Laboratories that copy DNA by thermal cycling need a single-use, 96-well half-skirt PCR plate. A technician or robot fills each well with 5 to 125 µL, closes the wells with adhesive film or strip caps, and sets the plate in a cycler's flat-topped metal block. The block swings between 4 and 100 °C about 40 times, under a lid heated to 105 °C. Slow heating or a leaking well spoils the run.

The plate meets water, buffers, ethanol and dilute bleach. It may be autoclaved once, empty, at 121 °C, and stored at -20 °C. Users must know by touch which way round it goes, and gloved fingers need a place on every side.

The maker is an injection moulder. Its moulds fill no wall thinner than 0.25 mm, and it can cut gates only at a part's outer edge.

| Subject | Target or limit |
|---|---|
| Volume | 3,000,000 a year |
| Well positions | ANSI/SLAS 4: 8 × 12, 9 mm pitch |
| Fit in block | 17° cone (included), 6.0 mm across at 11 mm above the tips; pocket mouths 5.6 to 6.4 mm |
| Height, tips to top | 20.6 mm, set by cycler lids |
| Mouth for caps | 5.2 to 5.6 mm over 3 mm, below a lead-in at most 1 mm deep |
| Nest to enter | 128 × 86 mm |
| Well capacity | 0.2 mL rated, at least 0.3 mL to the brim |
| Heating delay in the plastic | at most 1 s |
| Lid force | up to 300 N over all wells |
| Push on one cap | 30 N, at room temperature |
| Pressure in a closed well | 1 bar at 100 °C |
| Gripper | pads 20 × 5 mm at mid-length of the long sides, 10 N; plate gives at most 1 mm |
| Stack of ten | at most 130 mm high |
| Mass | at most 23 g |

# The design

## What a well has to bear

All heights below are measured from the well tips.

- **Lid:** 300 N / 96 = 3.1 N a well, at up to 105 °C.
- **Cap:** 30 N on a single well, at room temperature. This is the hardest push on any one well.
- **Pressure:** 1 bar (0.1 MPa) inside, at 100 °C. The block backs the cone, but nothing backs the wall above the block.
- **Heat:** the delay is about wall thickness squared over diffusivity, roughly 0.1 mm²/s for polypropylene. A 0.4 mm wall takes 1.6 s and fails; 0.25 mm takes 0.63 s.

The pocket mouth decides where the block's face lies. A 5.6 mm mouth puts it at 9.7 mm. A 6.4 mm mouth puts it at 11 + 0.2 / tan 8.5° = 12.3 mm. The first leaves the most wall unsupported; the second leaves the least room under the skirt.

## Choosing the layout

| Question | Option | At the brief's limits | Verdict |
|---|---|---|---|
| Build | One polypropylene moulding | 19 g, nothing to join | Chosen |
| | Polycarbonate frame with polypropylene wells | About 22 g before any interlocks; the two plastics don't bond, so 96 joints need them | Stiffer, but uses up the mass limit and needs two melts |
| Skirt | Foot at 12.6 mm | Clears the highest block face by 0.26 mm | Chosen |
| | 1 mm longer | Foot at 11.6 mm lands on that block before the cones bed | Fails |
| | 5 mm high in all | Leaves 3.4 mm of flat for a 5 mm pad | Fails |
| Stacking | Cones rest in the mouths below | 10.5 mm a plate | Chosen |
| | Stops under the skirt | Must reach below 9.3 mm, through the block's face | Fails |
| | Lugs on the deck | Must stand 2.5 mm above the rims, holding the lid off | Fails |
| Seal face | Raised ring round each well | 6.4 mm² a well | Chosen |
| | Flat deck | About 12 times the area, so a twelfth of the pressure for the same push | Loses |

## A wall that thins towards the tip

The cone is 0.25 mm thick, the least the moulds allow, and stays even round the tip. The tip is a 1.57 mm outside radius that runs smoothly into the cone, so 5 µL gathers about 1.3 mm deep.

From 10.5 mm up the wall grows. It is 0.33 mm at the shoulder, 0.52 mm at the top of the neck and 0.82 mm where the neck flares into the deck. This stiffens most of the part that the block doesn't back, and lets melt run from thick to thin all the way to the tip.

The weakest section under a push is the cone at the face of a 5.6 mm pocket, with 4.25 mm² of plastic. The lid puts 3.13 / 4.25 = 0.74 MPa there. Polypropylene still yields at several MPa at 100 °C.

Pressure stresses the wall most just below the shoulder: 0.1 × 2.67 / 0.25 = 1.1 MPa.

## Mouth and rim

The bore is 5.50 mm at the foot of the lead-in and narrows at 0.5° a side, to 5.45 mm after 3 mm. Caps therefore find a nearly straight seat. The lead-in opens to 6.0 mm over the top 0.8 mm and guides the plug.

Each rim is 7 mm across and stands 0.8 mm above the deck. After its edge chamfer a flat ring 0.32 mm wide remains. The lid puts 3.13 / 6.4 = 0.49 MPa on it.

The well holds 0.36 mL to the brim. A 125 µL filling reaches 10.6 mm, just inside the 11 mm cone.

## Nesting without a stop

A cone enters the well below until it is 5.5 mm across, at the foot of the lead-in. That gives a pitch of 10.47 mm, so ten plates stand 20.6 + 9 × 10.47 = 115 mm high. The skirt foot hangs 3.3 mm clear of the deck below.

The cones wedge. With friction of 0.25 and a half angle whose tangent is 0.149, parting takes (0.25 - 0.149) / (0.25 + 0.149), a quarter of the push that seated them.

## Deck, skirt and lip

The deck is 1 mm thick. At 2 mm it would add about 6 g and break the mass limit.

The skirt is also 1 mm thick and 7.2 mm high, with a lip 0.5 mm out and 1.3 mm high that stiffens its free edge. Above the lip, 5.6 mm of flat wall is left for the gripper.

Each long side has two recesses and each end has one, all 1.1 mm deep, as places for fingers. Between the two on a long side lies a flat over 25 mm wide, enough for the 20 mm pad. The corner at A12 is cut by 5 mm to show which way round the plate goes.

Over the lip the plate measures 125.9 × 85.5 mm.

## One material, one mould

Polystyrene softens at about 100 °C, below the lid's temperature. Polycarbonate bears the heat, but it flows less readily into thin walls and is too stiff to bed well in the pockets. Polypropylene bears the heat, the autoclave and the listed liquids.

| Piece | Material | Process | What it asks of the shape |
|---|---|---|---|
| Plate | Medical polypropylene, unpigmented | Hot-runner injection mould, parted at the skirt's foot | No undercuts; 1.5° on the skirt, 2° on necks and rims, 0.5° in the bores; deck thicker than the wells it feeds |

- **Gates:** they have to be at the edge, so eight sit on the two long lips, off the gripping faces. Their trimmed stubs stand up to 0.1 mm proud.
- **Core pins:** 20.35 mm of well depth on a 5.5 mm bore is 3.7 diameters, short enough to stay straight.
- **Ejection:** the plate shrinks onto the core pins, so 77 ejectors push from the top, one between each four wells. Their 3 mm marks are sunk 0.1 mm and stay 1.4 mm clear of the rims.
- **Output:** at an estimated 8 s cycle, two cavities need 3,000,000 × 8 / 2 / 3,600 = 3,300 hours a year.

## From press to bag

Granulate, printing ink and bags are bought in, and nothing is assembled. The order is: mould, take out, cut the gates, cool flat, test every well for pinholes, print the coordinates on the flat margins, nest in tens and bag.

## Check against the brief

| Target | Verdict |
|---|---|
| 3,000,000 a year | Met if the 8 s cycle holds; to be tested |
| Well positions | Met: 8 × 12 at 9 mm |
| Fit in block | Met at nominal size: 17°, 6.0 mm at 11 mm; foot clear of the highest face by 0.26 mm, but cones 0.08 mm too narrow would let it touch, so moulded plates are to be tested |
| Height | Met: 20.6 mm |
| Mouth | Met: 5.45 to 5.50 mm, lead-in 0.8 mm |
| Nest 128 × 86 mm | Met at nominal size: 125.9 × 85.7 mm with gate stubs; warp to be tested |
| Capacity | Met: 0.36 mL |
| Heating delay | Met wherever the block touches the wall round a filling: 0.63 s in the cone, 0.75 s at the surface of a 125 µL filling; not shown for the part above a 5.6 mm pocket |
| Lid 300 N | Met for yield: 0.74 MPa; creep at 105 °C to be tested |
| Cap 30 N | Met in a block, narrowly: 7 MPa centred, about 25 MPa if pushed on one side with no help from the deck, against a yield of about 30 MPa; in a rack with plain holes, to be tested |
| 1 bar at 100 °C | Met by the wall for yield: 1.1 MPa against several at 100 °C; its creep, and the closure's seal, pushed up with as much as 0.1 × 28.3 = 2.8 N a well, to be tested |
| Gripper | Pads fit; give estimated at 0.8 mm, to be tested |
| Stack of ten | Met: 115 mm |
| Mass | Met: 19 g |
| Autoclave, liquids, -20 °C | Material suits the first two; warp after 121 °C, and knocks at -20 °C, where polypropylene turns brittle, to be tested |
| Way round by touch, finger places | Met: cut corner at A12, a recess or two on every side |

Weak spots, open except where a sum settles them:

- **Sticking in the block.** Pulling the plate out takes about 25 N after a 100 N lid and 76 N after a 300 N one. A gripper pressing with 10 N can't do that by friction. The buyer must say whether the cycler pushes plates out; if not, a robot needs a puller.
- **Sticking in the stack.** After a 10 N push, parting takes 2.7 N, so the lower plates must be held down. Whether the buyer's robots can do so is to be asked.
- **Small clearances.** The 0.26 mm under the skirt and the 0.3 mm of total width left in the nest leave little for warp and uneven shrinkage. Both must be forecast before the mould is cut; if they take more, the lip must come in or the foot go up.
- **Loose lengthwise.** The plate has 2.1 mm of play in the nest and relies on its cones to centre it. They can: 1.1 mm off centre, a tip still lands within the smallest mouth's 2.8 mm radius.
- **Shallow pockets.** With a 5.6 mm mouth, the top 1 mm of a 125 µL filling stands above the block. The buyer is to be asked whether fillings there may stop at 100 µL, which the block covers.
- **Standing on its tips.** On a bench the thin tips carry the plate, so caps must be pressed with the plate in a block. The bag must say so.
- **Filling from the edge.** Even filling of all 96 tips from the two long sides is to be tested. The flow must be worked out first, and the gates moved or added to if the middle wells fill short.

design.py (build123d, millimetres) builds the pieces and their assembly, and ends with product, the parts list, where each made piece names the folder of its shop programs. Its other words: bodies: what moves as one, the first standing still; order: each copy with the way it comes from, and how far; carries: the load of its use; yearly: how many are made in a year; spec: the ratings, loads, sizes and flows of such a product.

FILE: design.py
"""96-well half-skirt PCR plate, 0.2 mL: one polypropylene moulding, standing on its well tips."""
from math import cos, radians, sin, tan

from build123d import *


# Well grid to ANSI/SLAS 4 (pitch 9), centred on the deck
COLUMNS, ROWS, PITCH = 12, 8, 9
HEIGHT = 20.6  # standard profile, well tips to rim tops

# Deck
LENGTH, WIDTH = 124.5, 84.1  # over the lip the plate has the ANSI/SLAS 1 width, 85.48, but is shorter than that footprint
WALL = 1  # deck and skirt
CORNER_R, EDGE_R = 1.5, 0.3
CUT_CORNER = 5  # at A12: shows the right way round
MARK_D, MARK_DEPTH = 3, 0.1  # ejector marks, one between each four wells

# Half skirt, with two recesses in each long side and one in each end
SKIRT_H, DRAFT = 7.2, 1.5  # the foot clears a flat block with pockets up to 6.4 wide
LIP_H, LIP_OUT, LIP_R = 1.3, 0.5, 0.2
SIDE_RECESS, SIDE_RECESS_X, END_RECESS = 25, 26, 30
RECESS_DEPTH, RECESS_ANGLE, BLEND_R = 1.1, 30, 2.5

# Rim and mouth: film seals on the flat top, 0.2 mL strip caps plug the bore
RIM_D, RIM_H, RIM_DRAFT = 7, 0.8, 2
RIM_EDGE = 0.15
BORE_D = 5.5
BORE_DRAFT = 0.5
MOUTH_D, LEAD_IN = 6, 0.8  # stacked plates rest cone in mouth, 10.5 apart, with their skirts clear

# Shoulder and cone to "tube 0.2": they bed in the conical pocket of a cycler block
SHOULDER_D, CONE_H, CONE_ANGLE = 6, 11, 17
NECK_DRAFT, ROOT = 2, 0.3  # the root is a chamfer under the deck
CONE_WALL = 0.25

DECK_Z = HEIGHT - RIM_H
UNDER_Z = DECK_Z - WALL
FOOT_Z = DECK_Z - SKIRT_H


def slope(angle):
    return tan(radians(angle))


def plan(z, out=0):
    """The skirt's outline at height z, moved outward by out."""
    with BuildSketch() as deck:
        Rectangle(LENGTH, WIDTH)
        chamfer(deck.vertices().group_by(Axis.X)[-1].sort_by(Axis.Y)[-1], CUT_CORNER)
        for turn in (0, 180):
            with Locations(Rot(Z=turn)):
                with Locations((-SIDE_RECESS_X, -WIDTH / 2), (SIDE_RECESS_X, -WIDTH / 2)):
                    Trapezoid(SIDE_RECESS, RECESS_DEPTH, RECESS_ANGLE, align=(Align.CENTER, Align.MIN), mode=Mode.SUBTRACT)
                with Locations(Pos(LENGTH / 2, 0) * Rot(Z=90)):
                    Trapezoid(END_RECESS, RECESS_DEPTH, RECESS_ANGLE, align=(Align.CENTER, Align.MIN), mode=Mode.SUBTRACT)
        fillet(deck.vertices().sort_by_distance((0, 0, 0))[:-3], BLEND_R)  # recesses and cut corner
        fillet(deck.vertices().sort_by_distance((0, 0, 0))[-3:], CORNER_R)  # the three square corners
        offset(amount=out + (DECK_Z - z) * slope(DRAFT))
    return Pos(Z=z) * deck.face()


def tray():
    """Foot lip, skirt and deck with its ejector marks, before they are cored out."""
    with BuildPart() as body:
        extrude(plan(FOOT_Z, LIP_OUT), LIP_H, taper=DRAFT)
        fillet(body.edges().group_by(Axis.Z)[-1], LIP_R)
        extrude(plan(FOOT_Z + LIP_H), SKIRT_H - LIP_H, taper=DRAFT)
        fillet(body.edges().group_by(Axis.Z)[-1], EDGE_R)
        with BuildSketch(Plane.XY.offset(DECK_Z)):
            with GridLocations(PITCH, PITCH, COLUMNS - 1, ROWS - 1):
                Circle(MARK_D / 2)
        extrude(amount=-MARK_DEPTH, mode=Mode.SUBTRACT)
    return body.part


def tray_hollow():
    """The room under the deck."""
    with BuildPart() as room:
        extrude(plan(FOOT_Z, -WALL), SKIRT_H - WALL, taper=DRAFT)
        fillet(room.edges().group_by(Axis.Z)[-1], EDGE_R)
        extrude(plan(FOOT_Z, LIP_OUT - WALL), LIP_H - WALL, taper=DRAFT)  # step that keeps the lip's wall even
    return room.part


def cone_r(z, inset=0):
    """Radius of the well's cone at height z, inset from its outside."""
    return SHOULDER_D / 2 - (CONE_H - z) * slope(CONE_ANGLE / 2) - inset / cos(radians(CONE_ANGLE / 2))


def round_tip(inset=0):
    """Draws the arc that closes the cone, inset from its outside, and gives the point where it meets the cone."""
    half = radians(CONE_ANGLE / 2)
    r = cone_r(0) * cos(half) / (1 - sin(half))
    return CenterArc((0, r), r - inset, -90, 90 - CONE_ANGLE / 2) @ 1


def well():
    """One well from outside: tip, cone, neck, its flared root under the deck, and rim."""
    neck_z = UNDER_Z - ROOT
    neck_r = SHOULDER_D / 2 + (neck_z - CONE_H) * slope(NECK_DRAFT)
    edge = (RIM_D / 2 - RIM_H * slope(RIM_DRAFT), HEIGHT)
    with BuildPart() as body:
        with BuildSketch(Plane.XZ) as profile:
            with BuildLine():
                Polyline(round_tip(), (SHOULDER_D / 2, CONE_H), (neck_r, neck_z), (neck_r + ROOT, UNDER_Z), (RIM_D / 2, DECK_Z),
                         edge, (0, HEIGHT), (0, 0))
            make_face()
            chamfer(profile.vertices().sort_by_distance(edge)[0], RIM_EDGE)
        revolve(axis=Axis.Z)
    return body.part


def well_bore():
    """The room in one well: lead-in, cap seat, cone and round floor."""
    seat_z = HEIGHT - LEAD_IN
    knee_z = (BORE_D / 2 - seat_z * slope(BORE_DRAFT) - cone_r(0, CONE_WALL)) / (slope(CONE_ANGLE / 2) - slope(BORE_DRAFT))
    with BuildPart() as room:
        with BuildSketch(Plane.XZ):
            with BuildLine():
                Polyline(round_tip(CONE_WALL), (cone_r(knee_z, CONE_WALL), knee_z), (BORE_D / 2, seat_z),
                         (MOUTH_D / 2, HEIGHT), (0, HEIGHT), (0, CONE_WALL))
            make_face()
        revolve(axis=Axis.Z)
    return room.part


def make_plate():
    with BuildPart() as plate:
        add(tray())
        add(tray_hollow(), mode=Mode.SUBTRACT)
        with GridLocations(PITCH, PITCH, COLUMNS, ROWS):
            add(well())
            add(well_bore(), mode=Mode.SUBTRACT)
    return plate.part


if __name__ == "__main__":
    assembly = Compound(children=[
        Location((0, 0, 0)) * make_plate(),  # Plate-1
    ])

WEIGHT = 0.19  # N, empty
FILLED = 0.25  # N, with 50 microlitres a well and a film
LID_LOAD, LID_RATING = 100, 300
CAP_LOAD = 30  # N, a thumb on one cap
STACK_LOAD = 10  # N, a hand or a carton on a stack
FRICTION = 0.25
# The share of a push that it takes to draw the cones out again, from a block or from the plate below
RELEASE = (FRICTION - slope(CONE_ANGLE / 2)) / (FRICTION + slope(CONE_ANGLE / 2))
DEPTH = HEIGHT - CONE_WALL
SKIRT = [0, -WIDTH / 2, DECK_Z - SKIRT_H / 2]  # the flat between the front recesses
A1 = [-(COLUMNS - 1) * PITCH / 2, (ROWS - 1) * PITCH / 2, HEIGHT]
BY_SKIRT = {"grip": "Plate-1", "at": SKIRT, "hold": "bench"}
AT_WELL = {"at": A1, "hold": "Plate-1"}


def act(name, mate, place, by, curve, source="worked"):
    return {"act": name, "mate": mate, **place, "from": 0, "to": curve[-1][0], "by": [by], "curve": curve, "source": source}


product = {
    "name": "96-well half-skirt PCR plate, 0.2 mL",
    "yearly": 3000000,
    "pieces": {"Plate": {"folder": "plate", "material": "PP medical", "finish": "#e4e5e7 plastic"}},  # unpigmented: frosted deck, clear wells
    "bodies": {"plate": ["Plate-1"]},
    "order": [{"put": ["Plate-1"]}],
    "carries": [{"on": ["Plate-1"], "newtons": LID_RATING}],  # in use the cones bear it in the block, not the tips on the floor
    "spec": {
        "size": [126, 85.5, HEIGHT], "grams": 19,
        "mates": [["Plate-1", "pitch 9"], ["Plate-1", "tube 0.2"]],
        # range_c ends at the heated lid on the rims; an autoclave takes the plate once and empty; it is spun in a rack
        "wetted": ["Plate-1"], "meets": ["water", "ethanol", "autoclave"], "range_c": [-20, 105], "rcf": 2000,
        "loads": [{"on": "Plate-1", "newtons": CAP_LOAD, "way": [0, 0, -1], "at": [A1[0] + (RIM_D + MOUTH_D - 2 * RIM_EDGE) / 4, A1[1], HEIGHT]}],
        "acts": [
            act("lift", "stack of plates", BY_SKIRT, "cones wedged in the mouths below, then weight",
                [[0, 0], [0.2, round(RELEASE * STACK_LOAD + WEIGHT, 1)], [0.5, WEIGHT], [20, WEIGHT]], "worked: the other hand holds the lower plates down"),
            act("plate grip", "gripper", BY_SKIRT, "stiffness of skirt and deck", [[0, 0], [0.8, 10]]),
            act("set in rack", "tube 0.2 hole", BY_SKIRT, "cones in the rack's holes", [[0, -WEIGHT], [CONE_H - 0.2, -WEIGHT], [CONE_H, 1]], "estimate"),
            act("pipette into well", "tip 200", AT_WELL, "tip on the well's floor", [[0, 0], [DEPTH - 0.2, 0], [DEPTH, 0.5]], "estimate"),
            act("press film on", "sealing film", AT_WELL, "adhesive", [[0, 0], [0.1, 5], [0.3, 20]], "estimate: 10 to 30 N"),
            act("strip cap", "8-cap strip", AT_WELL, "plug in the bore", [[0, 0], [0.5, 0], [LEAD_IN, 8], [2.3, 18], [2.5, CAP_LOAD]], "estimate: one cap, 0.1 tight, home on the rim"),
            act("load spinner", "plate spinner", BY_SKIRT, "weight", [[0, -FILLED], [19.8, -FILLED], [20, 1]], "estimate"),
            act("plate in nest", "tube 0.2 hole", BY_SKIRT, "cones in the block's pockets", [[0, -FILLED], [CONE_H - 0.3, -FILLED], [CONE_H, 4]], "estimate"),
            act("heated lid clamp", "cycler lid", AT_WELL, "lid springs", [[0, 0], [0.5, LID_LOAD]], "usual: 50 to 300 N"),
            act("pull from block", "tube 0.2 hole", BY_SKIRT, "cones stuck in the pockets",
                [[0, 0], [0.3, round(RELEASE * LID_LOAD)], [0.8, FILLED], [CONE_H, FILLED]], "worked: a quarter of the lid's force"),
            act("seal peel", "sealing film", AT_WELL, "adhesive", [[0, 0], [PITCH, 10], [LENGTH - PITCH, 8], [LENGTH, 0]], "estimate"),
            act("pierce foil", "tip 200", AT_WELL, "foil over the rim", [[0, 0], [1.5, 8.1], [2, 1], [3, 0.5]], "foil maker: 8.1 N"),
        ],
    },
}
